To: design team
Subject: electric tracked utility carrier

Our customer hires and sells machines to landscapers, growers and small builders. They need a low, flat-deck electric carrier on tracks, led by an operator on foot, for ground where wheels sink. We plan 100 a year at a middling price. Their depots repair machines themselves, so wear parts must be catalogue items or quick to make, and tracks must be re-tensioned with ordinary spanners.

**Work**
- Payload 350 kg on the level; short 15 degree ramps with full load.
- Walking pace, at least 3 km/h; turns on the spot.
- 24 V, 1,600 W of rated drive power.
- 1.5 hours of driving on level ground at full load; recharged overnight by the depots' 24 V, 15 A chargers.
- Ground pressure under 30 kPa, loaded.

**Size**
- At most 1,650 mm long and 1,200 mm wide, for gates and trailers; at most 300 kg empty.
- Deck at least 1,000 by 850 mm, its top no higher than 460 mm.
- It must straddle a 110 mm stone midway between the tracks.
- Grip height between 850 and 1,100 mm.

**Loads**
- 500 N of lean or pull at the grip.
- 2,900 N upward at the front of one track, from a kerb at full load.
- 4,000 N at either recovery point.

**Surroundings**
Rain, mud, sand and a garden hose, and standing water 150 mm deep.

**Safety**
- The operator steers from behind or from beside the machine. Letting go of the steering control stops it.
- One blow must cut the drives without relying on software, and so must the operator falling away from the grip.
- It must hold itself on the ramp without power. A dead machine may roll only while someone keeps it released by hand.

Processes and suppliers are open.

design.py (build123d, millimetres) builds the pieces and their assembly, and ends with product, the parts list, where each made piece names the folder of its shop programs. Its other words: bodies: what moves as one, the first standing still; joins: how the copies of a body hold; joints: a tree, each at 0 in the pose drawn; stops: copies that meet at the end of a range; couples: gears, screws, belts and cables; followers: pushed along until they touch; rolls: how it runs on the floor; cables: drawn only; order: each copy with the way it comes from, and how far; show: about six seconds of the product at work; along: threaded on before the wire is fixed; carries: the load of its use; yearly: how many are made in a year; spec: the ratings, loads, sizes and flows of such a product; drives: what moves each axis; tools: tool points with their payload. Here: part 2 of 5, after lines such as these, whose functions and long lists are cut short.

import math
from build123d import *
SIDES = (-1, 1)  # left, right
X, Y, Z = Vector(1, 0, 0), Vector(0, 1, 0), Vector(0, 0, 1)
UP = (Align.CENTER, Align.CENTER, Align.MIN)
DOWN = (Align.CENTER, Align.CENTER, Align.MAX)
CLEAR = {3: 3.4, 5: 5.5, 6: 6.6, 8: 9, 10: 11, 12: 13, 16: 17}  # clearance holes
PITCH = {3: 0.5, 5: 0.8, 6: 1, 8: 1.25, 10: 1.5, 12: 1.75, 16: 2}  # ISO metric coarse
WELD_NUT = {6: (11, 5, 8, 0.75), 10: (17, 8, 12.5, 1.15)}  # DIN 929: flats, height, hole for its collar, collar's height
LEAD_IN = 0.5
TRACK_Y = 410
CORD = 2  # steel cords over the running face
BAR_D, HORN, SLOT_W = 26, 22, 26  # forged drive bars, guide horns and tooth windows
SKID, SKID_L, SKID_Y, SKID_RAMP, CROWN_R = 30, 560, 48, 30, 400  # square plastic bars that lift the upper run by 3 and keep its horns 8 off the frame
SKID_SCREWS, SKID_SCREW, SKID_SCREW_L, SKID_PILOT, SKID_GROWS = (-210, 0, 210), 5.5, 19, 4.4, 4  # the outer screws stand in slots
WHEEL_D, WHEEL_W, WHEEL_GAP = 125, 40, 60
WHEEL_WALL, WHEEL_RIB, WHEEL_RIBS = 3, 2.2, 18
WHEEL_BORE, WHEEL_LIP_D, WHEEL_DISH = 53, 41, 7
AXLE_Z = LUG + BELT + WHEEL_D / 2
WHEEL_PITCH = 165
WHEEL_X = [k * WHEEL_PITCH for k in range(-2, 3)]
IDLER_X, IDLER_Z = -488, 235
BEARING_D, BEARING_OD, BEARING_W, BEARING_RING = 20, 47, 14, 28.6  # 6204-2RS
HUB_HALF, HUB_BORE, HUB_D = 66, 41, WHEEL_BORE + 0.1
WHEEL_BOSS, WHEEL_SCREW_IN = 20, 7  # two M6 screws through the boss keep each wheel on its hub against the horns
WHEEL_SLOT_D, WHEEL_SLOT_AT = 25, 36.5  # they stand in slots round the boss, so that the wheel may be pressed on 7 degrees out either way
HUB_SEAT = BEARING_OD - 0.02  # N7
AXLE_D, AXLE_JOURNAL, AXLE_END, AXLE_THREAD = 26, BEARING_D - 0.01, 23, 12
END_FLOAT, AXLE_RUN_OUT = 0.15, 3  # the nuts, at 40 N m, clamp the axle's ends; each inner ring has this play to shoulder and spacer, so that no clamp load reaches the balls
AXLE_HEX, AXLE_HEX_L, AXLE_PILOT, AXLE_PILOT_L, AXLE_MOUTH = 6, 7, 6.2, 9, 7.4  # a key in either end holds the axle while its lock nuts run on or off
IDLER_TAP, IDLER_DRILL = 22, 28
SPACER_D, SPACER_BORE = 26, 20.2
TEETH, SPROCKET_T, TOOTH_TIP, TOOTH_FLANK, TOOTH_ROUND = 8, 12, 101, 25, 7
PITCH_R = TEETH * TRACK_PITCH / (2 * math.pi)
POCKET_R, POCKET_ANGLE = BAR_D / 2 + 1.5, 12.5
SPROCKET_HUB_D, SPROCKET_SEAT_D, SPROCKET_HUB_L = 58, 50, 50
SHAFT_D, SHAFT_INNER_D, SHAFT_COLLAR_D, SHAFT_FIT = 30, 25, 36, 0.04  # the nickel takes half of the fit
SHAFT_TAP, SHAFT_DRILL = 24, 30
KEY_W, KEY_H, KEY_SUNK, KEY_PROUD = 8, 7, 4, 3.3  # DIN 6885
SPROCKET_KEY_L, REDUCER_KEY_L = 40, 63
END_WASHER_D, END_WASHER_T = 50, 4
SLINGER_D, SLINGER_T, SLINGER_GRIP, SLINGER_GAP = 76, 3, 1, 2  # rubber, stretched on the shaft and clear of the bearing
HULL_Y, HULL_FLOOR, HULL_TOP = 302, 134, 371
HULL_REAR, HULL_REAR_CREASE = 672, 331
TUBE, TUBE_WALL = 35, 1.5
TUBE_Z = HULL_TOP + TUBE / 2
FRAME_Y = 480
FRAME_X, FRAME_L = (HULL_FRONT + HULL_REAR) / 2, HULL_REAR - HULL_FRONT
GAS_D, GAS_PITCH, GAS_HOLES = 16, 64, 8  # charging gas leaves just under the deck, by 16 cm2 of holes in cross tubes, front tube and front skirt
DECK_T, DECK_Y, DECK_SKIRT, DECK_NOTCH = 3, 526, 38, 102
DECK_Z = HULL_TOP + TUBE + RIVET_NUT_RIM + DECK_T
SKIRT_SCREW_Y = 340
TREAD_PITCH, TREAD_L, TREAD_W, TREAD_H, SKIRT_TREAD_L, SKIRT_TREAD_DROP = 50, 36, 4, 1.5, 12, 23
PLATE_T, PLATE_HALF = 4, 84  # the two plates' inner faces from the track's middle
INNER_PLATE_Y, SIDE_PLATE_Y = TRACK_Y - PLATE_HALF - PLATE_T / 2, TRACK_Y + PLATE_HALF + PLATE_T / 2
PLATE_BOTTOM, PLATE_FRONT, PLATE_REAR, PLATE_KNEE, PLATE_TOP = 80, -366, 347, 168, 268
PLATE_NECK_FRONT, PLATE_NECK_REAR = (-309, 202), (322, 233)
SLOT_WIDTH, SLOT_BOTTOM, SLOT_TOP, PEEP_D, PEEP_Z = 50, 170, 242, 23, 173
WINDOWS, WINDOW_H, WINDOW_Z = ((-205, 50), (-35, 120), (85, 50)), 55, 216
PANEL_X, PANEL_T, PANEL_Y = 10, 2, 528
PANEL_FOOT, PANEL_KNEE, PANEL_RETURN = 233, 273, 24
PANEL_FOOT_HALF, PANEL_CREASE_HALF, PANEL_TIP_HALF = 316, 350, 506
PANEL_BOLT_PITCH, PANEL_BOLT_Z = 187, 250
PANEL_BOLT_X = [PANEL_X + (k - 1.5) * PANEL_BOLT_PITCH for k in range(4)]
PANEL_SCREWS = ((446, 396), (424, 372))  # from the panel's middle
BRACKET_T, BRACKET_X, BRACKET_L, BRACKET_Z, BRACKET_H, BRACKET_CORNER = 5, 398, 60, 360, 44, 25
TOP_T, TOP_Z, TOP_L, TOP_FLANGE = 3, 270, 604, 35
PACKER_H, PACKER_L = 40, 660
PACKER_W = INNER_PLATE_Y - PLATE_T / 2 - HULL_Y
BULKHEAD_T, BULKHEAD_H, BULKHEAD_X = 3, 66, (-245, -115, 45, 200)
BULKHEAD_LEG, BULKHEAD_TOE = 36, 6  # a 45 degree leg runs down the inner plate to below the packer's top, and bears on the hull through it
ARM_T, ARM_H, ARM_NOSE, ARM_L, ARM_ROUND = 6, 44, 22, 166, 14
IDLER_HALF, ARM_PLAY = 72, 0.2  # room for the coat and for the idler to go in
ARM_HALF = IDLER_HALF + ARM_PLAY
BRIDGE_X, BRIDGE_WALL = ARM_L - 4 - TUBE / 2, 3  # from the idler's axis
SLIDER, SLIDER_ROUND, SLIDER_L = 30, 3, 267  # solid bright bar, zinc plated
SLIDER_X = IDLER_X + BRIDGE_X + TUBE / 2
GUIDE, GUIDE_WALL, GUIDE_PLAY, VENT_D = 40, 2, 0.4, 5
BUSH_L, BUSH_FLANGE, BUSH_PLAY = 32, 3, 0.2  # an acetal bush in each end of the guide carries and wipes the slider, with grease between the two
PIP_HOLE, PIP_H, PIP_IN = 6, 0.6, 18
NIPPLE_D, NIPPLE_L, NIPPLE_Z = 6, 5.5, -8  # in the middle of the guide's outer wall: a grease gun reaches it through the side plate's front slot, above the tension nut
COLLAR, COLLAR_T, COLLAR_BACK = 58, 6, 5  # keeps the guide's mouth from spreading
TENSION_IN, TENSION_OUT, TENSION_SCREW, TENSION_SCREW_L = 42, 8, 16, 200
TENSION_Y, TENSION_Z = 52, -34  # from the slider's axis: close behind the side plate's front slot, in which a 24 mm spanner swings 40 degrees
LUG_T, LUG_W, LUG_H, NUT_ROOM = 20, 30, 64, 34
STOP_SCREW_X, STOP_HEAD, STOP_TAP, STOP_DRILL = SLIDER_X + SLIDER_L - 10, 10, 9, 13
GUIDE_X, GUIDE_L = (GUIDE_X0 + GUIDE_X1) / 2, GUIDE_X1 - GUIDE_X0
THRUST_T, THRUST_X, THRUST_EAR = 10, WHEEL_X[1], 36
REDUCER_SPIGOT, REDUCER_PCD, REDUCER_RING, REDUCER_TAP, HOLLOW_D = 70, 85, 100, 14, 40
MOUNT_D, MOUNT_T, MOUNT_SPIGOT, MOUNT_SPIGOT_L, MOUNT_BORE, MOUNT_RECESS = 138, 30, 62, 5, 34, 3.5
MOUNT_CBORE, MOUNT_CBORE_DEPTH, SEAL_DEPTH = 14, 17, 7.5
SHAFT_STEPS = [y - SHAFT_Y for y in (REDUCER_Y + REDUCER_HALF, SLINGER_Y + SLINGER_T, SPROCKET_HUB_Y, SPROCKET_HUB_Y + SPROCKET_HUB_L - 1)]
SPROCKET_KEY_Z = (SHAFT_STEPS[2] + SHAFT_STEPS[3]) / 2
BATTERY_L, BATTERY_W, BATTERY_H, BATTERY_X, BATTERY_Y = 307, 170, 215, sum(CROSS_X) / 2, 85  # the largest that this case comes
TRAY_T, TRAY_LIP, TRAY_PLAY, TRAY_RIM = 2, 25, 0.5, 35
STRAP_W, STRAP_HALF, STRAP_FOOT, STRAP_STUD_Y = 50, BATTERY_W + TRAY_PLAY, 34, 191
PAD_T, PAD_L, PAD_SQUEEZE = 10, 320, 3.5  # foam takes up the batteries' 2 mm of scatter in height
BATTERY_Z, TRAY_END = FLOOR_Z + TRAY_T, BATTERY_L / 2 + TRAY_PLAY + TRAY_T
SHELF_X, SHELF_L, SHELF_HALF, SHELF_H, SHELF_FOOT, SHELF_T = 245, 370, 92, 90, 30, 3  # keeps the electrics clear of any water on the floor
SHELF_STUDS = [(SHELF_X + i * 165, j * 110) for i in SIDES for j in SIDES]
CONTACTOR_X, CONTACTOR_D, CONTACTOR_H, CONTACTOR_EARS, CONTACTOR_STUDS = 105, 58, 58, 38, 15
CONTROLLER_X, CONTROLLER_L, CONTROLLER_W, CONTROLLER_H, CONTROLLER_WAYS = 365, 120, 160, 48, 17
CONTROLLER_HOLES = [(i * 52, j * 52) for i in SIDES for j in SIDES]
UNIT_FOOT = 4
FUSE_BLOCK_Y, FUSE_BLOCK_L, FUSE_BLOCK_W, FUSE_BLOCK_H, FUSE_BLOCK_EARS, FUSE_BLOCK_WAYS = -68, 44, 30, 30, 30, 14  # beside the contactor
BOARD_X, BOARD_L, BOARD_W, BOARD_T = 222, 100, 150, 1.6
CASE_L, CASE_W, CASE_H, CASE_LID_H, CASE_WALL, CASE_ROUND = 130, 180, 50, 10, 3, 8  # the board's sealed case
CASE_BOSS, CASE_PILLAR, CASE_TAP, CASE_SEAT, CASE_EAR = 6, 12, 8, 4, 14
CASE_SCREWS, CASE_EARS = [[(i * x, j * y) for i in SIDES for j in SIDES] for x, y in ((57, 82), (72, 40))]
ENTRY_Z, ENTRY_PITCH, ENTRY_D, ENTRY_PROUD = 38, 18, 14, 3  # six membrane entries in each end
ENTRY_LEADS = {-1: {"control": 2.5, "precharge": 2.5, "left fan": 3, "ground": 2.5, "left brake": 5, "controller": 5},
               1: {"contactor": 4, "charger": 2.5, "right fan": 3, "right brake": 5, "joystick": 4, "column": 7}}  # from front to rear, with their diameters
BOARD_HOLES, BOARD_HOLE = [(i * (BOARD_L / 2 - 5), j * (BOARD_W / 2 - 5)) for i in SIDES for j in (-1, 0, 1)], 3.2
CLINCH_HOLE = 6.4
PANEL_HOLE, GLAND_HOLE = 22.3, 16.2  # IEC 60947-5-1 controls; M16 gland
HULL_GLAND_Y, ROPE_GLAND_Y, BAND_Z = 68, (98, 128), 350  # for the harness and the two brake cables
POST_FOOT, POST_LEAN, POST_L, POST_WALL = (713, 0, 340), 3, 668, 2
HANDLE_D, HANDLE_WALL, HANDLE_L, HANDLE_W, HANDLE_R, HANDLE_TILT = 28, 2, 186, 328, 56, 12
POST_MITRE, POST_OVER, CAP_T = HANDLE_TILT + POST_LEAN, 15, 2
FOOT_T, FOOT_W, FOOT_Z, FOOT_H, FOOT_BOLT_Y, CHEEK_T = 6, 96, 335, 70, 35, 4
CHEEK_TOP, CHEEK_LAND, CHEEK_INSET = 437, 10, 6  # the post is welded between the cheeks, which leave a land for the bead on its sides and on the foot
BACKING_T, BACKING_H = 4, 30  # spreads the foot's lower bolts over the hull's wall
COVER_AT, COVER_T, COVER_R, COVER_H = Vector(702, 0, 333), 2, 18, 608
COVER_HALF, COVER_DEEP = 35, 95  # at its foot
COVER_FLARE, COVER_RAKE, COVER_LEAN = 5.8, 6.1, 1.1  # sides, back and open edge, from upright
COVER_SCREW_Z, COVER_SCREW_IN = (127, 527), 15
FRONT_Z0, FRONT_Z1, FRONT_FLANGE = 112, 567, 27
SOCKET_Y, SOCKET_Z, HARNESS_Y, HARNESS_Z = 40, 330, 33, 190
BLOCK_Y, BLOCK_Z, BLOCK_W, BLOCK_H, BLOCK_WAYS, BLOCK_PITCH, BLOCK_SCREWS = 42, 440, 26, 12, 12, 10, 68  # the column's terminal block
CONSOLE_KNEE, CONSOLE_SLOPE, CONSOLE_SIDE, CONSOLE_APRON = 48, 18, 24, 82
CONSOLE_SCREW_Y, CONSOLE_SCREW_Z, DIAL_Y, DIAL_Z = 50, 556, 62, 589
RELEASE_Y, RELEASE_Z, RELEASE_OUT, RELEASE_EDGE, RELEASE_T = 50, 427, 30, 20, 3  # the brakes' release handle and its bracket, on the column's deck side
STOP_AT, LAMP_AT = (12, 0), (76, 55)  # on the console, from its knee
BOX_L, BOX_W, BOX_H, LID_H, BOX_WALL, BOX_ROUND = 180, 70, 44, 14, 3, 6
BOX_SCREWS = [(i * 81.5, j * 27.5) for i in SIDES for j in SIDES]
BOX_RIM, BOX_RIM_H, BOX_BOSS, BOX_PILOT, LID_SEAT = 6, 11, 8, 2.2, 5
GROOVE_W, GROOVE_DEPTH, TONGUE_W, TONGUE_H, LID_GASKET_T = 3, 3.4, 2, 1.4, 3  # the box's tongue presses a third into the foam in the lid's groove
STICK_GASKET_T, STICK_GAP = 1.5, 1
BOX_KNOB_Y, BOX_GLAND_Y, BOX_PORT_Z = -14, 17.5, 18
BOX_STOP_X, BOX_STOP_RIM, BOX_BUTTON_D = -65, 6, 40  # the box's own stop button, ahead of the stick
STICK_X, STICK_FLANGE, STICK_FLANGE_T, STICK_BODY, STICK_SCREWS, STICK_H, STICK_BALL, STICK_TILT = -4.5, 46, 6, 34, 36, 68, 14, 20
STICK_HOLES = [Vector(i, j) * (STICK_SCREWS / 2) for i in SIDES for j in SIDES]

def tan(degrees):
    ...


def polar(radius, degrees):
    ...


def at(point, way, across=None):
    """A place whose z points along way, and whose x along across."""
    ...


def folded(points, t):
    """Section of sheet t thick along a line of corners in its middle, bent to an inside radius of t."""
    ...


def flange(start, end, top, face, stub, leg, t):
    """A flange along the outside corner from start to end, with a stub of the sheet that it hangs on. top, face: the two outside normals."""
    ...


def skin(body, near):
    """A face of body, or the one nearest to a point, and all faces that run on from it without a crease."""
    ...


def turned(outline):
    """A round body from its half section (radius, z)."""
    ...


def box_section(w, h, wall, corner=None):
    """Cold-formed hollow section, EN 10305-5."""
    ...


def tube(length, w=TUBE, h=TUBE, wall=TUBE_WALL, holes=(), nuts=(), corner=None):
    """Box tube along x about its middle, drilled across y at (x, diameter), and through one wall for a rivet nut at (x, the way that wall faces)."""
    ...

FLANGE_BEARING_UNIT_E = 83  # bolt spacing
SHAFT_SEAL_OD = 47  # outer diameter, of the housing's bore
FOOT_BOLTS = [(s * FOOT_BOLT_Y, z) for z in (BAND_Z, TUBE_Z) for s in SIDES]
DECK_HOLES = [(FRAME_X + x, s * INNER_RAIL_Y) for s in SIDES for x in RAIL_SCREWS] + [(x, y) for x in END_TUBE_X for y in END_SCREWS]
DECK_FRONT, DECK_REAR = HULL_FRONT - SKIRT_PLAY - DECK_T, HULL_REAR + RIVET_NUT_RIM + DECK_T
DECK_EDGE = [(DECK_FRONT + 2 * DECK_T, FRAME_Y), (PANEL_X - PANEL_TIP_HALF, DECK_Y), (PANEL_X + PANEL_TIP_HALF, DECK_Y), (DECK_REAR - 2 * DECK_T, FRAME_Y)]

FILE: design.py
def tread_places():
    """(x, y, angle) of the deck's bars: a square grid with every other bar turned."""
    columns, rows = int(FRAME_L // TREAD_PITCH) - 1, int(2 * DECK_Y // TREAD_PITCH)
    places = []
    for i in range(columns):
        x = FRAME_X + (i - (columns - 1) / 2) * TREAD_PITCH
        reach = DECK_Y if DECK_EDGE[1][0] + TREAD_PITCH / 2 < x < DECK_EDGE[2][0] else FRAME_Y
        for j in range(rows):
            y = (j - (rows - 1) / 2) * TREAD_PITCH
            if abs(y) + TREAD_PITCH / 2 <= reach:
                places.append((x, y, 45 if (i + j) % 2 else 135))
    return places


def skirt_tread_places():
    """(y, angle) of the bars on the rear skirt, clear of column and screws."""
    row = [(j * TREAD_PITCH / 2, 45 if j % 2 else 135) for j in range(-2 * FRAME_Y // TREAD_PITCH + 2, 2 * FRAME_Y // TREAD_PITCH)]
    return [(y, angle) for y, angle in row if abs(y) > DECK_NOTCH / 2 + SKIRT_TREAD_L and abs(abs(y) - SKIRT_SCREW_Y) > SKIRT_TREAD_L + DECK_T]


def tread_bar(length):
    with BuildPart() as bar:
        with BuildSketch():
            Rectangle(length + 2 * TREAD_H, TREAD_W + 2 * TREAD_H)
        extrude(amount=TREAD_H, taper=45)
    return bar.solid()


def deck_blank():
    """The folded deck without its tread; its top face is z = 0."""
    with BuildPart() as deck:
        with BuildSketch():
            Polygon(*[(x, -y) for x, y in DECK_EDGE], *DECK_EDGE[::-1], align=None)
            with Locations(DECK_HOLES):
                Circle(CLEAR[6] / 2, mode=Mode.SUBTRACT)
        extrude(amount=-DECK_T)
        for x, face in ((DECK_FRONT, -X), (DECK_REAR, X)):
            add(flange(Vector(x, -FRAME_Y, 0), Vector(x, FRAME_Y, 0), Z, face, 4 * DECK_T, DECK_SKIRT, DECK_T))
        with Locations((DECK_REAR, 0, 0)):
            Box(6 * DECK_T, DECK_NOTCH, 3 * DECK_SKIRT, mode=Mode.SUBTRACT)
        with BuildSketch(Plane.YZ.offset(DECK_REAR)):
            with Locations([(s * SKIRT_SCREW_Y, TUBE_Z - DECK_Z) for s in SIDES]):
                Circle(CLEAR[6] / 2)
        extrude(amount=-DECK_T, mode=Mode.SUBTRACT)
        with BuildSketch(Plane.YZ.offset(DECK_FRONT)):  # between the front tube's holes, so that no rain gets straight in
            with Locations((0, TUBE_Z - DECK_Z)):
                with GridLocations(GAS_PITCH, 0, GAS_HOLES + 1, 1):
                    Circle(GAS_D / 2)
        extrude(amount=DECK_T, mode=Mode.SUBTRACT)
    return deck.part


def embossed(face, bar, places):
    """The faces that take the place of a flat face once the bar is pressed through it at each place."""
    foot, *walls = bar.faces().sort_by(Axis.Z)
    return [face.make_holes([foot.outer_wire().moved(place) for place in places]), *[wall.moved(place) for place in places for wall in walls]]


def make_deck():
    tread = [Pos(x, y, 0) * Rot(0, 0, angle) for x, y, angle in tread_places()]
    skirt = [Pos(DECK_REAR, y, -SKIRT_TREAD_DROP) * Rot(0, 90, 0) * Rot(0, 0, angle) for y, angle in skirt_tread_places()]
    fields = [(TREAD_L, tread)] + [(SKIRT_TREAD_L, [place for place in skirt if s * place.position.Y > 0]) for s in SIDES]
    flats, faces = list(deck_blank().faces()), []
    for length, places in fields:
        for depth in (0, DECK_T):  # a bar above, its hollow below
            sunk = [place * Pos(0, 0, -depth) for place in places]
            flat = flats.pop(next(k for k, f in enumerate(flats) if f.is_inside(sunk[0].position)))
            faces += embossed(flat, tread_bar(length), sunk)
    with BuildPart() as deck:
        add(Solid(Shell(flats + faces)), clean=False)
    return deck.part


# ---- Track frame

def plate_outline(top, front, rear):
    with BuildSketch() as outline:
        Polygon((PLATE_FRONT, PLATE_BOTTOM), (PLATE_REAR, PLATE_BOTTOM), (PLATE_REAR, PLATE_KNEE), (rear, PLATE_NECK_REAR[1]), (rear, top), (front, top), (front, PLATE_NECK_FRONT[1]), (PLATE_FRONT, PLATE_KNEE), align=None)
        fillet(outline.vertices(), 3)
    return outline.sketch


def make_side_plate():
    with BuildPart() as plate:
        with BuildSketch(Plane.XZ):
            add(plate_outline(PLATE_TOP, PLATE_NECK_FRONT[0], PLATE_NECK_REAR[0]))
            with Locations([(x, AXLE_Z) for x in WHEEL_X]):
                Circle(AXLE_THREAD / 2 + 0.15, mode=Mode.SUBTRACT)
            with Locations([(x, PANEL_BOLT_Z) for x in PANEL_BOLT_X]):
                Circle(CLEAR[10] / 2, mode=Mode.SUBTRACT)
            with Locations([(x + WHEEL_PITCH / 2, PEEP_Z) for x in WHEEL_X[:2]]):
                Circle(PEEP_D / 2, mode=Mode.SUBTRACT)
            with Locations([(x, SLOT_BOTTOM + SLOT_WIDTH / 2) for x in WHEEL_X[1:3]]):  # a spanner reaches the tension nut and its lock nut through the front one
                Circle(SLOT_WIDTH / 2, mode=Mode.SUBTRACT)
                Rectangle(SLOT_WIDTH, SLOT_TOP - SLOT_BOTTOM - SLOT_WIDTH / 2, align=(Align.CENTER, Align.MIN), mode=Mode.SUBTRACT)
        extrude(amount=PLATE_T / 2, both=True)
    return plate.part


def make_inner_plate():
    with BuildPart() as plate:
        with BuildSketch(Plane.XZ):
            add(plate_outline(TOP_Z - TOP_T, PANEL_X - TOP_L / 2, PANEL_X + TOP_L / 2))
            with Locations([(x, PLATE_BOTTOM) for x in WHEEL_X]):  # the axles are lifted into these
                SlotCenterToCenter(2 * (AXLE_Z - PLATE_BOTTOM), AXLE_THREAD + 0.3, rotation=90, mode=Mode.SUBTRACT)
            for x, length in WINDOWS:
                with Locations((x, WINDOW_Z)):
                    RectangleRounded(length, WINDOW_H, 12, mode=Mode.SUBTRACT)
        extrude(amount=PLATE_T / 2, both=True)
    return plate.part


def make_frame_top():
    """Joins hull side, inner plate and side plate; y = 0 is the track's middle"""
    edge = PLATE_HALF - TOP_T / 2
    with BuildPart() as top:
        extrude(Plane.YZ * folded([(HULL_Y - TRACK_Y, -TOP_T / 2), (edge, -TOP_T / 2), (edge, -TOP_FLANGE)], TOP_T), amount=TOP_L / 2, both=True)
        with BuildSketch(Plane.XZ.offset(-PLATE_HALF)):
            with Locations([(x - PANEL_X, PANEL_BOLT_Z - TOP_Z) for x in PANEL_BOLT_X]):
                Circle(WELD_NUT[10][2] / 2)
        extrude(amount=TOP_T, mode=Mode.SUBTRACT)
        with BuildSketch():
            with GridLocations(0, 2 * SKID_Y, 1, 2):
                with Locations([(x, 0) for x in SKID_SCREWS if x]):
                    SlotCenterToCenter(SKID_GROWS, SKID_SCREW + 0.5)
                Circle(SKID_SCREW / 2 + 0.25)
        extrude(amount=-TOP_T, mode=Mode.SUBTRACT)
    return top.part


def make_skid():
    """Carries the track's upper run by its smooth face, beside the horns; it is changed when it has worn by 6"""
    with BuildPart() as skid:
        with BuildSketch(Plane.XZ):
            Trapezoid(SKID_L, SKID, SKID_RAMP)
        extrude(amount=SKID / 2, both=True)
        with Locations([at((x, 0, -SKID / 2), -Z) for x in SKID_SCREWS]):
            Hole(SKID_PILOT / 2, SKID_SCREW_L)
    return skid.part


def make_frame_packer():
    return tube(PACKER_L, PACKER_W, PACKER_H)


def bulkhead_outline():
    """About the tensioner's axis, with +x to the side plate"""
    top, outer, nip = TOP_Z - TOP_T - IDLER_Z, PLATE_HALF - TOP_T, 2 * TOP_T
    with BuildSketch() as outline:
        Polygon((-PLATE_HALF, top - BULKHEAD_H), (TENSION_Y, top - BULKHEAD_H), (outer, TOP_Z - TOP_FLANGE - IDLER_Z), (outer, top - nip), (outer - nip, top), (nip - PLATE_HALF, top), (-PLATE_HALF, top - nip), align=None)
    return outline.sketch


def guide_hole():
    """The guide tube lies on its floor"""
    with BuildSketch() as hole:
        with Locations((0, GUIDE_PLAY / 2)):
            RectangleRounded(GUIDE + GUIDE_PLAY, GUIDE + GUIDE_PLAY, 3)
    return hole.sketch


def make_bulkhead():
    root, toe = TOP_Z - TOP_T - IDLER_Z - BULKHEAD_H, BULKHEAD_TOE - PLATE_HALF
    with BuildPart() as plate:
        with BuildSketch(Plane.YZ):
            add(bulkhead_outline())
            Polygon((-PLATE_HALF, root - BULKHEAD_LEG), (toe, root - BULKHEAD_LEG), (toe + BULKHEAD_LEG, root), (-PLATE_HALF, root), align=None)
            add(guide_hole(), mode=Mode.SUBTRACT)
            with Locations((TENSION_Y, TENSION_Z)):  # the tension screw passes here with its nuts
                Circle(NUT_ROOM / 2, mode=Mode.SUBTRACT)
        extrude(amount=BULKHEAD_T / 2, both=True)
    return plate.part


def make_thrust_plate():
    with BuildPart() as plate:
        with BuildSketch(Plane.YZ):
            add(bulkhead_outline())
            with Locations((TENSION_Y, TENSION_Z)):
                Circle(THRUST_EAR / 2)
                Circle(CLEAR[TENSION_SCREW] / 2 + 0.5, mode=Mode.SUBTRACT)
            add(guide_hole(), mode=Mode.SUBTRACT)
        extrude(amount=THRUST_T / 2, both=True)
    return plate.part


def make_side_panel():
    """Flares out over the track; y = 0 is the side plate's outer face."""
    out, top, mid = PANEL_Y - SIDE_PLATE_Y - PLATE_T / 2 - PANEL_T / 2, DECK_Z - DECK_T, PANEL_T / 2
    crease = PANEL_KNEE + out - mid
    edge = [(PANEL_FOOT_HALF, PANEL_FOOT), (PANEL_FOOT_HALF, PANEL_KNEE), (PANEL_CREASE_HALF, crease), (PANEL_TIP_HALF, top - 2 * PANEL_T), (PANEL_TIP_HALF, top + 1)]
    with BuildPart() as form:
        extrude(Plane.YZ * folded([(mid, PANEL_FOOT), (mid, PANEL_KNEE), (out, crease), (out, top - mid), (out + mid - PANEL_RETURN, top - mid)], PANEL_T), amount=PANEL_TIP_HALF, both=True)
        with BuildSketch(Plane.XZ):
            Polygon(*edge, *[(-x, z) for x, z in edge[::-1]], align=None)
        extrude(amount=2 * out, both=True, mode=Mode.INTERSECT)
    with BuildPart() as panel:
        add(Solid.thicken(skin(form.part, (0, 2 * out, HULL_TOP)), -PANEL_T))
        with BuildSketch(Plane.XZ):
            with Locations([(x - PANEL_X, PANEL_BOLT_Z) for x in PANEL_BOLT_X]):
                Circle(CLEAR[10] / 2)
            with Locations([(s * x, z) for s in SIDES for x, z in PANEL_SCREWS]):
                Circle(CLEAR[5] / 2)
        extrude(amount=-2 * out, mode=Mode.SUBTRACT)
    return panel.part


def make_panel_bracket():
    """Holds a tip of the side panel off the rail; y = 0 is the rail's face"""
    reach = PANEL_Y - PANEL_T - FRAME_Y
    with BuildPart() as bracket:
        extrude(folded([(BRACKET_T / 2, 0), (BRACKET_T / 2, reach - BRACKET_T / 2), (BRACKET_L, reach - BRACKET_T / 2)], BRACKET_T), amount=BRACKET_H)
        with BuildSketch(Plane.XZ.offset(-reach)):
            Polygon((BRACKET_L - BRACKET_CORNER, 0), (BRACKET_L, 0), (BRACKET_L, BRACKET_CORNER), align=None)
            with Locations([(x - BRACKET_X, z - BRACKET_Z) for x, z in PANEL_SCREWS]):
                Circle(5 / 2)  # M5
        extrude(amount=BRACKET_T, mode=Mode.SUBTRACT)
    return bracket.part


def make_panel_bracket_mirrored():
    with BuildPart() as bracket:
        add(mirror(make_panel_bracket(), Plane.YZ, mode=Mode.PRIVATE))
    return bracket.part


# ---- Tensioner

GUIDE_HOLES = [(s * (GUIDE_L / 2 - PIP_IN), PIP_HOLE) for s in SIDES]
NIPPLE_AT = Vector(0, GUIDE / 2, NIPPLE_Z)


def make_guide_tube():
    with BuildPart() as guide:
        add(tube(GUIDE_L, GUIDE, GUIDE, GUIDE_WALL, holes=GUIDE_HOLES))
        with Locations(at(NIPPLE_AT, Y)):
            Hole(WELD_NUT[NIPPLE_D][2] / 2, 2 * GUIDE_WALL)
    return guide.part


def make_guide_bush():
    """Its flange lies on the guide's end, z = 0, and its two pips snap into the cross hole there"""
    body, bore = GUIDE - 2 * GUIDE_WALL, SLIDER + BUSH_PLAY
    with BuildPart() as bush:
        with BuildSketch():
            RectangleRounded(GUIDE, GUIDE, 2 * GUIDE_WALL)
        extrude(amount=BUSH_FLANGE)
        with BuildSketch():
            RectangleRounded(body, body, GUIDE_WALL)
        extrude(amount=-BUSH_L)
        with Locations([at((0, s * body / 2, -PIP_IN), Y * s) for s in SIDES]):
            Cone(PIP_HOLE / 2, PIP_HOLE / 2 - PIP_H, PIP_H, align=UP)
        with BuildSketch(Plane.XY.offset(BUSH_FLANGE)):
            RectangleRounded(bore, bore, SLIDER_ROUND)
        extrude(amount=-BUSH_FLANGE - BUSH_L, mode=Mode.SUBTRACT)
        chamfer(bush.edges().group_by(Axis.Z)[0] + bush.edges().group_by(Axis.Z)[-1], LEAD_IN)
    return bush.part


def make_grease_nipple():
    """DIN 71412 A"""
    flats, body, head = 7, 3, [(3, 0), (2.45, 1.4), (2.45, 2.8), (3.25, 3.8), (3.25, 4.9), (1.6, 7.5), (0, 7.5)]
    with BuildPart() as nipple:
        add(shank(NIPPLE_D, NIPPLE_L))
        with BuildSketch():
            RegularPolygon(flats / 2, 6, major_radius=False, rotation=30)
        extrude(amount=body)
        add(turned([(0, body)] + [(r, body + z) for r, z in head]))
        with Locations((0, 0, body + head[-1][1])):
            Cylinder(1, 1, mode=Mode.SUBTRACT)
            with Locations((0, 0, -0.9)):
                Sphere(0.9)  # the ball that closes it
        with Locations((0, 0, body)):
            Cylinder(1.25, body + NIPPLE_L, align=DOWN, mode=Mode.SUBTRACT)
    return nipple.part


def make_guide_collar():
    with BuildPart() as collar:
        with BuildSketch(Plane.YZ):
            RectangleRounded(COLLAR, COLLAR, 10)
            add(guide_hole(), mode=Mode.SUBTRACT)
        extrude(amount=COLLAR_T)
    return collar.part


def make_fork_arm():
    with BuildPart() as arm:
        with BuildSketch(Plane.XZ) as outline:
            with Locations((-ARM_NOSE, 0)):
                Rectangle(ARM_NOSE + ARM_L, ARM_H, align=(Align.MIN, Align.CENTER))
            fillet(outline.vertices().group_by(Axis.X)[0], ARM_ROUND)
            fillet(outline.vertices().group_by(Axis.X)[-1], 2)
            Circle(AXLE_THREAD / 2 + 0.15, mode=Mode.SUBTRACT)
        extrude(amount=ARM_T / 2, both=True)
    return arm.part


def make_fork_bridge():
    return tube(2 * ARM_HALF, wall=BRIDGE_WALL, holes=[(0, VENT_D)])


def make_slider():
    """Takes from below an M6 stop screw that keeps the fork in while the track is off"""
    with BuildPart() as slider:
        with BuildSketch(Plane.YZ):
            RectangleRounded(SLIDER, SLIDER, SLIDER_ROUND)
        extrude(amount=SLIDER_L)
        with Locations(at((STOP_SCREW_X - SLIDER_X, 0, -SLIDER / 2), -Z)):
            add(tapped_hole(6, STOP_TAP, STOP_DRILL), mode=Mode.SUBTRACT)
    return slider.part


def make_fork_lug():
    """Hangs from the fork's bridge; the M16 tension screw is screwed into it and jammed with a nut"""
    with BuildPart() as lug:
        with BuildSketch(Plane.YZ):
            with Locations((0, (LUG_H - LUG_W) / 2)):
                Rectangle(LUG_W, LUG_H)
            Circle(TENSION_SCREW / 2, mode=Mode.SUBTRACT)
        extrude(amount=LUG_T / 2, both=True)
    return lug.part


# ---- Wheels

WHEEL_SEAT = HUB_HALF - WHEEL_GAP / 2
WHEEL_SPACER_L, IDLER_SPACER_L = [half - HUB_HALF - END_FLOAT for half in (PLATE_HALF, IDLER_HALF)]
DISH_IN, DISH_OUT = WHEEL_BORE / 2 + WHEEL_WALL + 4.5, WHEEL_D / 2 - WHEEL_WALL - 5
WHEEL_WEB = [(DISH_IN - 1, WHEEL_SEAT + WHEEL_WALL / 2), ((DISH_IN + DISH_OUT) / 2, WHEEL_W - WHEEL_DISH - WHEEL_WALL / 2), (DISH_OUT + 1, WHEEL_W - WHEEL_WALL / 2)]  # the dish's middle


def boss_radius(z):
    return WHEEL_BORE / 2 + WHEEL_WALL - 0.5 + (z + WHEEL_BOSS) * tan(1)


def wheel_body():
    """Dished outside, ribbed inside; z = 0 faces the track's horns, and the boss runs on under them."""
    r, w, bore, draft = WHEEL_D / 2, WHEEL_WALL, WHEEL_BORE / 2, tan(1)
    dish, face = (DISH_IN + DISH_OUT) / 2, WHEEL_SEAT + w
    with BuildPart() as wheel:
        with BuildSketch(Plane.XZ) as section:
            with BuildLine():
                Polyline((DISH_IN, face), (WHEEL_LIP_D / 2, face), (WHEEL_LIP_D / 2, WHEEL_SEAT), (bore, WHEEL_SEAT), (bore, 1 - WHEEL_BOSS), (bore + 1, -WHEEL_BOSS), *[(boss_radius(z), z) for z in (-WHEEL_BOSS, WHEEL_SEAT)], (DISH_IN - 2, WHEEL_SEAT))
                ThreePointArc((DISH_IN - 2, WHEEL_SEAT), (dish, WHEEL_W - WHEEL_DISH - w), (DISH_OUT + 1.5, WHEEL_W - w))
                Polyline((DISH_OUT + 1.5, WHEEL_W - w), (r - w - WHEEL_SEAT * draft, WHEEL_W - w), (r - w, 0), (r - WHEEL_W / 2 * draft, 0), (r, WHEEL_W / 2), (r - WHEEL_W / 2 * draft, WHEEL_W), (DISH_OUT, WHEEL_W))
                ThreePointArc((DISH_OUT, WHEEL_W), (dish, WHEEL_W - WHEEL_DISH), (DISH_IN, face))
            make_face()
            fillet([v for v in section.vertices() if v.Y > WHEEL_W - 0.01 and v.X > r - 1], 3)
            fillet([v for v in section.vertices() if v.Y < 0.01 and v.X > r - 1], 1.5)
            fillet([section.vertices().sort_by_distance(root)[0] for root in ((bore + w, WHEEL_SEAT), (r - w, WHEEL_W - w))], w / 4)
        revolve(axis=Axis.Z)
        with BuildPart(mode=Mode.PRIVATE) as rib:
            with BuildSketch(Plane.YZ.offset(bore + w / 2)):
                thin = WHEEL_RIB / 2 - WHEEL_W * tan(0.5)
                Polygon((-thin, 2), (thin, 2), (WHEEL_RIB / 2, WHEEL_W), (-WHEEL_RIB / 2, WHEEL_W), align=None)
            extrude(amount=r - bore - w)
            with BuildSketch(Plane.XZ):
                with BuildLine():
                    ThreePointArc(*WHEEL_WEB)
                    Polyline(WHEEL_WEB[-1], (r, WHEEL_W - w / 2), (r, 0), (bore + w / 2, 0), (bore + w / 2, face - w / 2), WHEEL_WEB[0])
                make_face()
            extrude(amount=WHEEL_RIB, both=True, mode=Mode.INTERSECT)
        with PolarLocations(0, WHEEL_RIBS, start_angle=180 / WHEEL_RIBS):
            add(rib.part)
    return wheel.part


def make_wheel():
    with BuildPart() as wheel:
        add(wheel_body())
        with Locations([(s * WHEEL_SLOT_AT, 0, -WHEEL_SCREW_IN) for s in SIDES]):
            Cylinder(WHEEL_SLOT_D / 2, CLEAR[6], mode=Mode.SUBTRACT)
    return wheel.part


def hub_outside():
    """(radius, z) from one end to the middle; the turned pieces' outlines all run this way."""
    return [(HUB_D / 2 - LEAD_IN, HUB_HALF), (HUB_D / 2, HUB_HALF - 1.5), (HUB_D / 2, 0)]


def hub_inside():
    return [(HUB_SEAT / 2 + LEAD_IN, HUB_HALF), (HUB_SEAT / 2, HUB_HALF - 1), (HUB_SEAT / 2, HUB_HALF - BEARING_W), (HUB_BORE / 2, HUB_HALF - BEARING_W)]

def make_hub_tube():
    """Carries two wheels on two bearings"""
    with BuildPart() as hub:
        add(turned(hub_outside()[::-1] + hub_inside() + [(HUB_BORE / 2, 0)]))
        with Locations(at((0, 0, WHEEL_GAP / 2 - WHEEL_SCREW_IN), X)):
            Cylinder(6 / 2, 2 * HUB_D, mode=Mode.SUBTRACT)  # M6
        mirror(about=Plane.XY)
    return hub.part


def journal(end):
    """The shoulder is the 6204's abutment of 26."""
    shoulder, r = HUB_HALF - BEARING_W - END_FLOAT, AXLE_JOURNAL / 2
    return [(r - LEAD_IN, end), (r, end - 1), (r, shoulder), (AXLE_D / 2, shoulder)]


def wheel_axle_outside():
    tip, r = PLATE_HALF + AXLE_END, AXLE_THREAD / 2
    return [(r - 1.2, tip), (r, tip - 1.2), (r, PLATE_HALF)] + journal(PLATE_HALF)


def make_wheel_axle():
    tip, pilot = PLATE_HALF + AXLE_END, AXLE_PILOT / 2
    socket = [(AXLE_MOUTH / 2, tip), (pilot, tip - AXLE_MOUTH / 2 + pilot), (pilot, tip - AXLE_PILOT_L), (0, tip - AXLE_PILOT_L - pilot * tan(20))]
    with BuildPart() as axle:
        add(turned([(0, 0), (AXLE_D / 2, 0)] + wheel_axle_outside()[::-1] + socket))
        with BuildSketch(Plane.XY.offset(tip)):
            RegularPolygon(AXLE_HEX / 2, 6, major_radius=False)
        extrude(amount=-AXLE_HEX_L, mode=Mode.SUBTRACT)
        mirror(about=Plane.XY)
    return axle.part


def tapped_hole(d, thread, depth):
    """A blind tapped hole down from z = 0: countersink, thread, core hole and drill point."""
    core = round(d - PITCH[d] - 0.001, 1) / 2
    return turned([(0, 0), (d / 2 + LEAD_IN, 0), (d / 2, -LEAD_IN), (d / 2, -thread), (core, -thread), (core, -depth), (0, -depth - core * tan(20))][::-1])


def make_idler_axle():
    with BuildPart() as axle:
        add(turned([(0, 0), (AXLE_D / 2, 0)] + journal(IDLER_HALF)[::-1] + [(0, IDLER_HALF)]))
        with Locations((0, 0, IDLER_HALF)):
            add(tapped_hole(AXLE_THREAD, IDLER_TAP, IDLER_DRILL), mode=Mode.SUBTRACT)
        mirror(about=Plane.XY)
    return axle.part


def spacer(length):
    with BuildPart() as ring:
        Cylinder(SPACER_D / 2, length, align=UP)
        Cylinder(SPACER_BORE / 2, length, align=UP, mode=Mode.SUBTRACT)
        chamfer(ring.edges().filter_by(GeomType.CIRCLE), LEAD_IN)
    return ring.part


def make_wheel_spacer():
    return spacer(WHEEL_SPACER_L)


def make_idler_spacer():
    return spacer(IDLER_SPACER_L)


# ---- Sprocket and drive

def make_sprocket():
    seat = PITCH_R - CORD - BAR_D / 2 + POCKET_R  # the drive bars lie on the pockets' floors
    root = Vector(seat, 0) + polar(POCKET_R, 90 + TOOTH_FLANK)
    mouth = root + polar(2 * POCKET_R, TOOTH_FLANK)
    with BuildSketch() as pocket:
        with BuildLine():
            ThreePointArc(root, (seat - POCKET_R, 0), (root.X, -root.Y))
            Polyline((root.X, -root.Y), (mouth.X, -mouth.Y), mouth, root)
        make_face()
    with BuildPart() as sprocket:
        with BuildSketch(Plane.XZ) as outline:
            Circle(TOOTH_TIP)
            with PolarLocations(0, TEETH):
                add(pocket.sketch, mode=Mode.SUBTRACT)
            fillet([v for v in outline.vertices() if math.hypot(v.X, v.Y) > TOOTH_TIP - 0.01], TOOTH_ROUND)
            Circle(SPROCKET_SEAT_D / 2 + 0.15, mode=Mode.SUBTRACT)
        extrude(amount=SPROCKET_T / 2, both=True)
    return sprocket.part


def sprocket_hub_outside():
    """From the inner end, z = 0, to the shoulder that the sprocket lies on."""
    shoulder, seat, rim = (SPROCKET_HUB_L + SPROCKET_T) / 2, SPROCKET_SEAT_D / 2, SPROCKET_HUB_D / 2
    return [(seat - 1, 0), (seat, 1), (seat, shoulder), (rim, shoulder)]


def make_sprocket_hub():
    rim, bore = SPROCKET_HUB_D / 2, SHAFT_D / 2
    with BuildPart() as hub:
        add(turned(sprocket_hub_outside() + [(rim, SPROCKET_HUB_L - 1), (rim - 1, SPROCKET_HUB_L), (bore + 1, SPROCKET_HUB_L), (bore, SPROCKET_HUB_L - 1), (bore, 1), (bore + 1, 0)]))
        Box(bore + KEY_PROUD, KEY_W, SPROCKET_HUB_L, align=(Align.MIN, Align.CENTER, Align.MIN), mode=Mode.SUBTRACT)
    return hub.part


def shaft_inner_end():
    """From the reducer's end, z = 0, to the collar."""
    small, large = (SHAFT_INNER_D - SHAFT_FIT) / 2, (SHAFT_D - SHAFT_FIT) / 2
    return [(small - 1, 0), (small, 1), (small, SHAFT_STEPS[0]), (large - 1, SHAFT_STEPS[0]), (large, SHAFT_STEPS[0] + 3), (large, SHAFT_STEPS[1]), (SHAFT_COLLAR_D / 2, SHAFT_STEPS[1])]


def shaft_outer_end():
    large = (SHAFT_D - SHAFT_FIT) / 2
    return [(large - 1, SHAFT_STEPS[3]), (large, SHAFT_STEPS[3] - 1), (large, SHAFT_STEPS[2]), (SHAFT_COLLAR_D / 2, SHAFT_STEPS[2])]


def make_drive_shaft():
    """The reducer's keyway is open at the end, so that its key goes in after the shaft has passed bearing and seal"""
    with BuildPart() as shaft:
        add(turned([(0, 0)] + shaft_inner_end() + shaft_outer_end()[::-1] + [(0, SHAFT_STEPS[3])]))
        with Locations(at((0, 0, 0), -Z), at((0, 0, SHAFT_STEPS[3]), Z)):
            add(tapped_hole(10, SHAFT_TAP, SHAFT_DRILL), mode=Mode.SUBTRACT)
        for d, z, length in ((SHAFT_INNER_D, 0, 2 * REDUCER_KEY_L), (SHAFT_D, SPROCKET_KEY_Z, SPROCKET_KEY_L)):
            with BuildSketch(Plane.YZ.offset(d / 2 - KEY_SUNK)):
                with Locations((0, z)):
                    SlotOverall(length, KEY_W, rotation=90)
            extrude(amount=KEY_H, mode=Mode.SUBTRACT)
    return shaft.part


def ring(outside, bore, t):
    with BuildPart() as disc:
        with BuildSketch():
            Circle(outside / 2)
            Circle(bore / 2, mode=Mode.SUBTRACT)
        extrude(amount=t)
    return disc.part


def make_end_washer():
    return ring(END_WASHER_D, CLEAR[10], END_WASHER_T)


def make_slinger():
    return ring(SLINGER_D, SHAFT_D - SLINGER_GRIP, SLINGER_T)


def mount_spigot():
    top, r = MOUNT_T + MOUNT_SPIGOT_L, MOUNT_SPIGOT / 2
    return [(r - 1, top), (r, top - 1), (r, MOUNT_T), (MOUNT_D / 2 - 1, MOUNT_T), (MOUNT_D / 2, MOUNT_T - 1)]


def mount_seal_seat():
    top, r = MOUNT_T + MOUNT_SPIGOT_L, SHAFT_SEAL_OD / 2
    return [(r + LEAD_IN, top), (r, top - 1), (r, top - SEAL_DEPTH), (MOUNT_BORE / 2, top - SEAL_DEPTH)]


def mount_recess():
    r = REDUCER_SPIGOT / 2 + 0.02
    return [(r + LEAD_IN, 0), (r, LEAD_IN), (r, MOUNT_RECESS), (MOUNT_BORE / 2, MOUNT_RECESS)]


def make_reducer_mount():
    """Screwed to the reducer, whose face is z = 0; takes the shaft seal and the bearing's four bolts"""
    with BuildPart() as mount:
        add(turned([(MOUNT_D / 2 - 1, 0), (MOUNT_D / 2, 1)] + mount_spigot()[::-1] + mount_seal_seat() + mount_recess()[::-1]))
        with Locations((0, 0, MOUNT_T)):
            with PolarLocations(REDUCER_PCD / 2, 4):
                CounterBoreHole(CLEAR[8] / 2, MOUNT_CBORE / 2, MOUNT_CBORE_DEPTH)
            with GridLocations(FLANGE_BEARING_UNIT_E, FLANGE_BEARING_UNIT_E, 2, 2):
                Hole(10 / 2)
    return mount.part


# ---- Inside the hull

CONTACTOR_SCREWS = [(CONTACTOR_X, s * CONTACTOR_EARS) for s in SIDES]
CONTROLLER_SCREWS = [(CONTROLLER_X + x, y) for x, y in CONTROLLER_HOLES]
FUSE_BLOCK_SCREWS = [(CONTACTOR_X + s * FUSE_BLOCK_EARS, FUSE_BLOCK_Y) for s in SIDES]
SHELF_NUTS = CONTACTOR_SCREWS + CONTROLLER_SCREWS + FUSE_BLOCK_SCREWS + [(BOARD_X + x, y) for x, y in CASE_EARS]
BOARD_SCREWS = [(BOARD_X + x, y) for x, y in BOARD_HOLES]
ENTRIES = {name: (at(((k - (len(leads) - 1) / 2) * ENTRY_PITCH, s * CASE_W / 2, ENTRY_Z), Y * s), d) for s, leads in ENTRY_LEADS.items() for k, (name, d) in enumerate(leads.items())}


def make_battery_tray():
    end, mid = TRAY_END - TRAY_T / 2, TRAY_T / 2
    with BuildPart() as tray:
        extrude(Plane.XZ * folded([(-end, TRAY_LIP), (-end, mid), (end, mid), (end, TRAY_LIP)], TRAY_T), amount=BATTERY_Y + BATTERY_W / 2 - 3, both=True)
        with BuildSketch():
            with GridLocations(0, 2 * BATTERY_Y, 1, 2):
                RectangleRounded(BATTERY_L - 2 * TRAY_RIM, BATTERY_W - 1.5 * TRAY_RIM, 15)
        extrude(amount=TRAY_T, mode=Mode.SUBTRACT)
    return tray.part


def hat(half, height, foot, t):
    """Hat section standing on z = 0, half wide and height high outside."""
    line = [(half + foot, t / 2), (half - t / 2, t / 2), (half - t / 2, height - t / 2)]
    return Plane.YZ * folded([(-y, z) for y, z in line] + line[::-1], t)


def make_battery_strap():
    with BuildPart() as strap:
        extrude(hat(STRAP_HALF + TRAY_T, BATTERY_H + 2 * TRAY_T + PAD_T - PAD_SQUEEZE, STRAP_FOOT, TRAY_T), amount=STRAP_W / 2, both=True)
        with GridLocations(0, 2 * STRAP_STUD_Y, 1, 2):
            Cylinder(CLEAR[6] / 2, TRAY_T, align=UP, mode=Mode.SUBTRACT)
    return strap.part


def make_battery_pad():
    with BuildPart() as pad:
        with BuildSketch():
            RectangleRounded(STRAP_W - 4, PAD_L, 3)
        extrude(amount=PAD_T)
    return pad.part


def make_equipment_shelf():
    with BuildPart() as shelf:
        extrude(hat(SHELF_HALF, SHELF_H, SHELF_FOOT, SHELF_T), amount=SHELF_L / 2, both=True)
        for spots, d in ((SHELF_STUDS, CLEAR[6]), (SHELF_NUTS, CLINCH_HOLE)):
            with Locations([(x - SHELF_X, y, 0) for x, y in spots]):
                Cylinder(d / 2, SHELF_H, align=UP, mode=Mode.SUBTRACT)
    return shelf.part


def case_shell(height):
    """Half of the board's case, open at the top, with a pillar in each corner."""
    with BuildPart() as shell:
        with BuildSketch():
            RectangleRounded(CASE_L, CASE_W, CASE_ROUND)
        extrude(amount=height)
        with BuildSketch(Plane.XY.offset(CASE_WALL)):
            Rectangle(CASE_L - 2 * CASE_WALL, CASE_W - 2 * CASE_WALL)
            with Locations([(x + math.copysign(CASE_PILLAR / 2, x), y + math.copysign(CASE_PILLAR / 2, y)) for x, y in CASE_SCREWS]):
                RectangleRounded(2 * CASE_PILLAR, 2 * CASE_PILLAR, CASE_PILLAR / 2, mode=Mode.SUBTRACT)
        extrude(amount=height, mode=Mode.SUBTRACT)
    return shell.part


def make_board_case():
    """Each lead pierces a rubber membrane, which is drawn as one with the wall"""
    with BuildPart() as case:
        with BuildSketch():
            for x, y in CASE_EARS:
                with Locations((x - math.copysign(CASE_EAR / 2, x), y)):
                    SlotCenterToCenter(CASE_EAR, CASE_EAR)
            Rectangle(CASE_L - CASE_WALL, CASE_W, mode=Mode.SUBTRACT)
            with Locations(CASE_EARS):
                Circle(CLEAR[5] / 2, mode=Mode.SUBTRACT)
        extrude(amount=UNIT_FOOT)
        add(case_shell(CASE_H))
        with Locations([(x, y, CASE_WALL) for x, y in BOARD_HOLES]):
            Cylinder(CASE_BOSS / 2, CASE_BOSS, align=UP)
            Cylinder(3 / 2, CASE_BOSS, align=UP, mode=Mode.SUBTRACT)
        with Locations([(x, y, CASE_H) for x, y in CASE_SCREWS]):
            Hole(3 / 2, CASE_TAP)
        for place, d in ENTRIES.values():
            with Locations(place):
                Cone(ENTRY_D / 2, ENTRY_D / 2 - ENTRY_PROUD / 2, ENTRY_PROUD, align=UP)
                Hole(d / 2, CASE_WALL + 1)
    return case.part


def make_board_case_lid():
    """Lies on its outer face, z = 0; its foamed-in seal is left out"""
    with BuildPart() as lid:
        add(case_shell(CASE_LID_H))
        fillet(lid.edges().group_by(Axis.Z)[0], 2)
        with Locations([at((x, y, 0), -Z) for x, y in CASE_SCREWS]):
            CounterBoreHole(CLEAR[3] / 2, 3.3, CASE_LID_H - CASE_SEAT)
    return lid.part


def make_interface_board():
    with BuildPart() as board:
        with BuildSketch():
            Rectangle(BOARD_L, BOARD_W)
            with Locations(BOARD_HOLES):
                Circle(BOARD_HOLE / 2, mode=Mode.SUBTRACT)
        extrude(amount=BOARD_T)
    return board.part


# ---- Column

POST = Pos(POST_FOOT) * Rot(0, -POST_LEAN, 0)
HANDLE = POST * Pos(0, 0, POST_L) * Rot(0, POST_MITRE, 0)
CONSOLE = Plane(Pos(CONSOLE_KNEE, 0, COVER_H) * Rot(0, CONSOLE_SLOPE, 0))  # its top face, from the cover's foot
FRONT_WAY = Vector(-1, 0, -tan(COVER_LEAN)).normalized()
FRONT_UP = FRONT_WAY.cross(-Y)


def make_column_foot():
    with BuildPart() as foot:
        with BuildSketch(Plane.YZ):
            with Locations((0, FOOT_Z + FOOT_H / 2)):
                RectangleRounded(FOOT_W, FOOT_H, 5)
            with Locations(FOOT_BOLTS):
                Circle(CLEAR[8] / 2, mode=Mode.SUBTRACT)
        extrude(amount=FOOT_T)
    return foot.part


def make_foot_backing():
    with BuildPart() as backing:
        with BuildSketch(Plane.YZ):
            with Locations((0, BAND_Z)):
                RectangleRounded(FOOT_W + 4, BACKING_H, 5)
            with Locations(FOOT_BOLTS[:2]):
                Circle(CLEAR[8] / 2, mode=Mode.SUBTRACT)
        extrude(amount=-BACKING_T)
    return backing.part


def make_column_cheek():
    root, low = HULL_REAR + FOOT_T, FOOT_Z + CHEEK_INSET
    rear = [(POST_FOOT[0] + TUBE / 2 - CHEEK_LAND - (z - POST_FOOT[2]) * tan(POST_LEAN), z) for z in (low, CHEEK_TOP)]
    with BuildPart() as cheek:
        with BuildSketch(Plane.XZ) as outline:
            Polygon((root, low), *rear, (root + 12, CHEEK_TOP), (root, FOOT_Z + FOOT_H - CHEEK_INSET), align=None)
            fillet([v for v in outline.vertices() if v.X > root + 1], 8)
        extrude(amount=CHEEK_T / 2, both=True)
    return cheek.part


def make_post():
    with BuildPart() as post:
        extrude(box_section(TUBE, TUBE, POST_WALL), amount=POST_L + TUBE)
        split(bisect_by=Plane(Pos(0, 0, POST_L + POST_OVER) * Rot(0, POST_MITRE, 0)), keep=Keep.BOTTOM)
        with Locations((0, 0, POST_L)):  # vents the handle
            Cylinder(VENT_D / 2, TUBE, rotation=(90, 0, 0), mode=Mode.SUBTRACT)
    return post.part


def make_post_cap():
    with BuildPart() as cap:
        with BuildSketch():
            RectangleRounded(TUBE - 1, TUBE - 2, 3)
        extrude(amount=CAP_T)
    return cap.part


def make_handle():
    half = HANDLE_W / 2
    with BuildPart() as handle:
        with BuildLine() as path:
            FilletPolyline((0, TUBE / 2), (0, half), (HANDLE_L, half), (HANDLE_L, -half), (0, -half), (0, -TUBE / 2), radius=HANDLE_R)
        with BuildSketch(Plane.XZ.offset(-TUBE / 2)):
            Circle(HANDLE_D / 2)
            Circle(HANDLE_D / 2 - HANDLE_WALL, mode=Mode.SUBTRACT)
        sweep(path=path.wire())
    return handle.part


def cover_half(z, inset=0):
    return COVER_HALF + z * tan(COVER_FLARE) - inset * math.hypot(1, tan(COVER_FLARE))


def cover_front(z):
    return -z * tan(COVER_LEAN)


def cover_rear(z):
    return COVER_DEEP + z * tan(COVER_RAKE)


def side_way(side):
    return Vector(0, side, -tan(COVER_FLARE)).normalized()


def cover_screw(side, z):
    return at((cover_front(z) + COVER_SCREW_IN, side * cover_half(z), z), side_way(side), X)


def on_front(y, z):
    """A place on the column's deck side, facing the deck."""
    return at((cover_front(z), y, z), FRONT_WAY, Y)


def column_wedge(inset, end, radius):
    """The column as a solid taper, with the two long edges at its front (end 0) or back (end -1) rounded."""
    low, high = -20, COVER_H + 40
    with BuildPart() as wedge:
        with BuildSketch(Plane.XZ):
            Polygon((cover_front(low), low), (cover_rear(low), low), (cover_rear(high), high), (cover_front(high), high), align=None)
        extrude(amount=2 * COVER_DEEP, both=True)
        with BuildSketch(Plane.YZ):
            Polygon(*[(s * cover_half(z, inset), z) for s, z in ((-1, low), (1, low), (1, high), (-1, high))], align=None)
        extrude(amount=2 * COVER_DEEP, both=True, mode=Mode.INTERSECT)
        fillet(ShapeList(e for e in wedge.edges() if e.length > COVER_H).group_by(Axis.X)[end], radius)
    return wedge.part


def make_column_cover():
    far = 2 * COVER_DEEP
    with BuildPart() as form:
        add(column_wedge(0, -1, COVER_R))
        with BuildSketch(Plane.XZ):
            Polygon((1, 0), (far, 0), (far, COVER_H - (far - CONSOLE_KNEE) * tan(CONSOLE_SLOPE)), (CONSOLE_KNEE, COVER_H), (cover_front(COVER_H) + 1, COVER_H), align=None)
        extrude(amount=far, both=True, mode=Mode.INTERSECT)
    with BuildPart() as cover:
        add(Solid.thicken(skin(form.part, (far, 0, COVER_H / 2)), -COVER_T))
        with Locations([cover_screw(s, z) for s in SIDES for z in COVER_SCREW_Z]):
            Cylinder(CLEAR[5] / 2, 3 * COVER_T, mode=Mode.SUBTRACT)
    return cover.part


def column_front(side):
    """Closes the column beside the post, and carries cover and console"""
    with BuildPart() as form:
        add(column_wedge(COVER_T, 0, 2 * COVER_T))
        with BuildSketch(Plane.XZ.offset(-side * TUBE / 2)):
            Polygon((-TUBE, FRONT_Z0), (cover_front(FRONT_Z0) + FRONT_FLANGE, FRONT_Z0), (cover_front(FRONT_Z1) + FRONT_FLANGE, FRONT_Z1), (-TUBE, FRONT_Z1), align=None)
        extrude(amount=COVER_DEEP, dir=Y * side, mode=Mode.INTERSECT)
    with BuildPart() as front:
        add(Solid.thicken(skin(form.part, (-TUBE, side * TUBE, COVER_H / 2)), -COVER_T))
        with Locations([cover_screw(side, z) for z in COVER_SCREW_Z]):
            Cylinder(CLINCH_HOLE / 2, 5 * COVER_T, mode=Mode.SUBTRACT)
        with Locations(on_front(side * CONSOLE_SCREW_Y, CONSOLE_SCREW_Z)):
            Cylinder(CLEAR[5] / 2, 3 * COVER_T, mode=Mode.SUBTRACT)
        if side > 0:
            with Locations(on_front(SOCKET_Y, SOCKET_Z), on_front(HARNESS_Y, HARNESS_Z)):
                Cylinder(GLAND_HOLE / 2, 3 * COVER_T, mode=Mode.SUBTRACT)
            with Locations([on_front(BLOCK_Y, BLOCK_Z) * Pos(0, s * BLOCK_SCREWS) for s in SIDES]):
                Cylinder(CLEAR[5] / 2, 3 * COVER_T, mode=Mode.SUBTRACT)
    return front.part


def make_column_front_left():
    return column_front(-1)


def make_column_front_right():
    return column_front(1)


def make_release_bracket():
    """Sits in the corner between post and right front; z = 0 is its top, about the handle's axis"""
    with BuildPart() as bracket:
        with BuildSketch() as outline:
            with Locations((-RELEASE_OUT, -RELEASE_EDGE)):
                Rectangle(RELEASE_OUT + RELEASE_EDGE, RELEASE_EDGE + RELEASE_Y - TUBE / 2, align=Align.MIN)
            fillet(outline.vertices().group_by(Axis.X)[-1], 12)
            Circle(PANEL_HOLE / 2, mode=Mode.SUBTRACT)
        extrude(amount=-RELEASE_T)
    return bracket.part


def make_console():
    def half(u):
        return cover_half(CONSOLE.from_local_coords((u, 0)).Z, COVER_T + 0.5)

    slope = CONSOLE.x_dir
    front = (on_front(0, 0).position - FRONT_WAY * COVER_T - CONSOLE.origin).dot(FRONT_WAY) / slope.dot(FRONT_WAY)
    rear = (cover_rear(COVER_H) - COVER_T - 1 - CONSOLE_KNEE) / (slope.X - slope.Z * tan(COVER_RAKE))
    relief, tail = 4 * COVER_T, rear - COVER_R - 2 * COVER_T
    apron = half(front) - relief - 3 * COVER_T
    edge = [(front + relief, apron), (tail, half(tail) - relief), (tail, half(tail) - 0.5), (rear, half(rear) - 0.5)]
    with BuildPart() as console:
        with BuildSketch(CONSOLE) as outline:
            Polygon(*[(u, -y) for u, y in edge], *edge[::-1], align=None)
            fillet(outline.vertices().group_by(Axis.X)[-1], COVER_R - COVER_T)
        extrude(amount=-COVER_T)
        add(flange(*[CONSOLE.from_local_coords((front, s * apron)) for s in SIDES], CONSOLE.z_dir, FRONT_WAY, relief + 1, CONSOLE_APRON, COVER_T))
        for s in SIDES:
            add(flange(*[CONSOLE.from_local_coords((u, s * half(u))) for u in (front + 2 * relief, tail - 2 * COVER_T)], CONSOLE.z_dir, side_way(s), 2 * relief, CONSOLE_SIDE, COVER_T))
        with Locations(CONSOLE.location * Pos(front + relief + 2 * COVER_T, 0, 0)):  # the post passes here
            Box(CONSOLE_APRON, TUBE + 8, 2 * COVER_T + 2, align=(Align.MAX, Align.CENTER, Align.CENTER), mode=Mode.SUBTRACT)
        with Locations(on_front(0, COVER_H)):
            Box(TUBE + 8, 3 * CONSOLE_APRON, 5 * COVER_T, mode=Mode.SUBTRACT)
        with Locations([CONSOLE.location * Pos(*spot) for spot in (STOP_AT, LAMP_AT)] + [on_front(s * DIAL_Y, DIAL_Z) for s in SIDES]):
            Cylinder(PANEL_HOLE / 2, 5 * COVER_T, mode=Mode.SUBTRACT)
        with Locations([on_front(s * CONSOLE_SCREW_Y, CONSOLE_SCREW_Z) for s in SIDES]):
            Cylinder(CLINCH_HOLE / 2, 5 * COVER_T, mode=Mode.SUBTRACT)
    return console.part


# ---- Joystick box

def box_opening(grow=0):
    """What the rim and the four screw bosses leave open, wider by grow all round."""
    length, width = [size - 2 * (BOX_RIM - grow) for size in (BOX_L, BOX_W)]
    with BuildSketch() as opening:
        Rectangle(length, width)
        with Locations([(x + math.copysign(BOX_BOSS, x), y + math.copysign(BOX_BOSS, y)) for x, y in BOX_SCREWS]):
            RectangleRounded(4 * BOX_BOSS - 2 * grow, 4 * BOX_BOSS - 2 * grow, BOX_BOSS - grow, mode=Mode.SUBTRACT)
        fillet([v for v in opening.vertices() if abs(v.X) > length / 2 - 0.01 or abs(v.Y) > width / 2 - 0.01], 1 + grow)
    return opening.sketch


def seal_line(width):
    """A band along the middle of the rim, which passes inside the screws."""
    with BuildSketch() as band:
        add(box_opening((BOX_RIM + width) / 2))
        add(box_opening((BOX_RIM - width) / 2), mode=Mode.SUBTRACT)
    return band.sketch


def box_shell(height):
    """Half of the enclosure, open at the top."""
    with BuildPart() as shell:
        with BuildSketch():
            RectangleRounded(BOX_L, BOX_W, BOX_ROUND)
        extrude(amount=height)
        chamfer(shell.edges().group_by(Axis.Z)[-1], LEAD_IN)
        fillet(shell.edges().group_by(Axis.Z)[0], 2)
        with BuildSketch(Plane.XY.offset(BOX_WALL)):
            add(box_opening())
        extrude(amount=height, mode=Mode.SUBTRACT)
    return shell.part


def make_joystick_box():
    with BuildPart() as box:
        add(box_shell(BOX_H))
        with BuildSketch(Plane.XY.offset(BOX_WALL)):
            RectangleRounded(BOX_L - 2 * BOX_WALL, BOX_W - 2 * BOX_WALL, BOX_ROUND - BOX_WALL)
        extrude(amount=BOX_H - BOX_RIM_H - BOX_WALL, mode=Mode.SUBTRACT)
        with BuildSketch(Plane.XY.offset(BOX_H)):
            add(seal_line(TONGUE_W))
        extrude(amount=TONGUE_H)
        with Locations([(x, y, BOX_H) for x, y in BOX_SCREWS]):
            Cylinder(BOX_PILOT / 2, BOX_RIM_H - 1.5, align=DOWN, mode=Mode.SUBTRACT)
        with BuildSketch(Plane.YZ.offset(BOX_L / 2)):
            for y, d in ((BOX_KNOB_Y, PANEL_HOLE), (BOX_GLAND_Y, GLAND_HOLE)):
                with Locations((y, BOX_PORT_Z)):
                    Circle(d / 2 + 0.1)
        extrude(amount=-BOX_WALL, mode=Mode.SUBTRACT)
    return box.part


def stick_holes():
    with BuildSketch() as holes:
        Circle(STICK_BODY / 2 + 0.4)
        with Locations(STICK_HOLES):
            Circle(CLEAR[3] / 2)
    return holes.sketch


def make_joystick_lid():
    """Lies on its outer face, z = 0."""
    with BuildPart() as lid:
        add(box_shell(LID_H))
        with BuildSketch(Plane.XY.offset(LID_H)):
            add(seal_line(GROOVE_W))
        extrude(amount=-GROOVE_DEPTH, mode=Mode.SUBTRACT)
        with Locations([at((x, y, 0), -Z) for x, y in BOX_SCREWS]):
            CounterBoreHole(CLEAR[3] / 2, 3.3, LID_H - LID_SEAT)
        with BuildSketch(Pos(STICK_X, 0)):
            add(stick_holes())
        extrude(amount=BOX_WALL, mode=Mode.SUBTRACT)
        with Locations((BOX_STOP_X, 0, 0)):
            Cylinder(PANEL_HOLE / 2 + 0.1, BOX_WALL, align=UP, mode=Mode.SUBTRACT)
    return lid.part


def make_lid_gasket():
    with BuildPart() as gasket:
        extrude(seal_line(GROOVE_W), amount=LID_GASKET_T)
    return gasket.part


def make_joystick_gasket():
    with BuildPart() as gasket:
        with BuildSketch():
            RectangleRounded(STICK_FLANGE, STICK_FLANGE, 5)
            add(stick_holes(), mode=Mode.SUBTRACT)
        extrude(amount=STICK_GASKET_T)
    return gasket.part
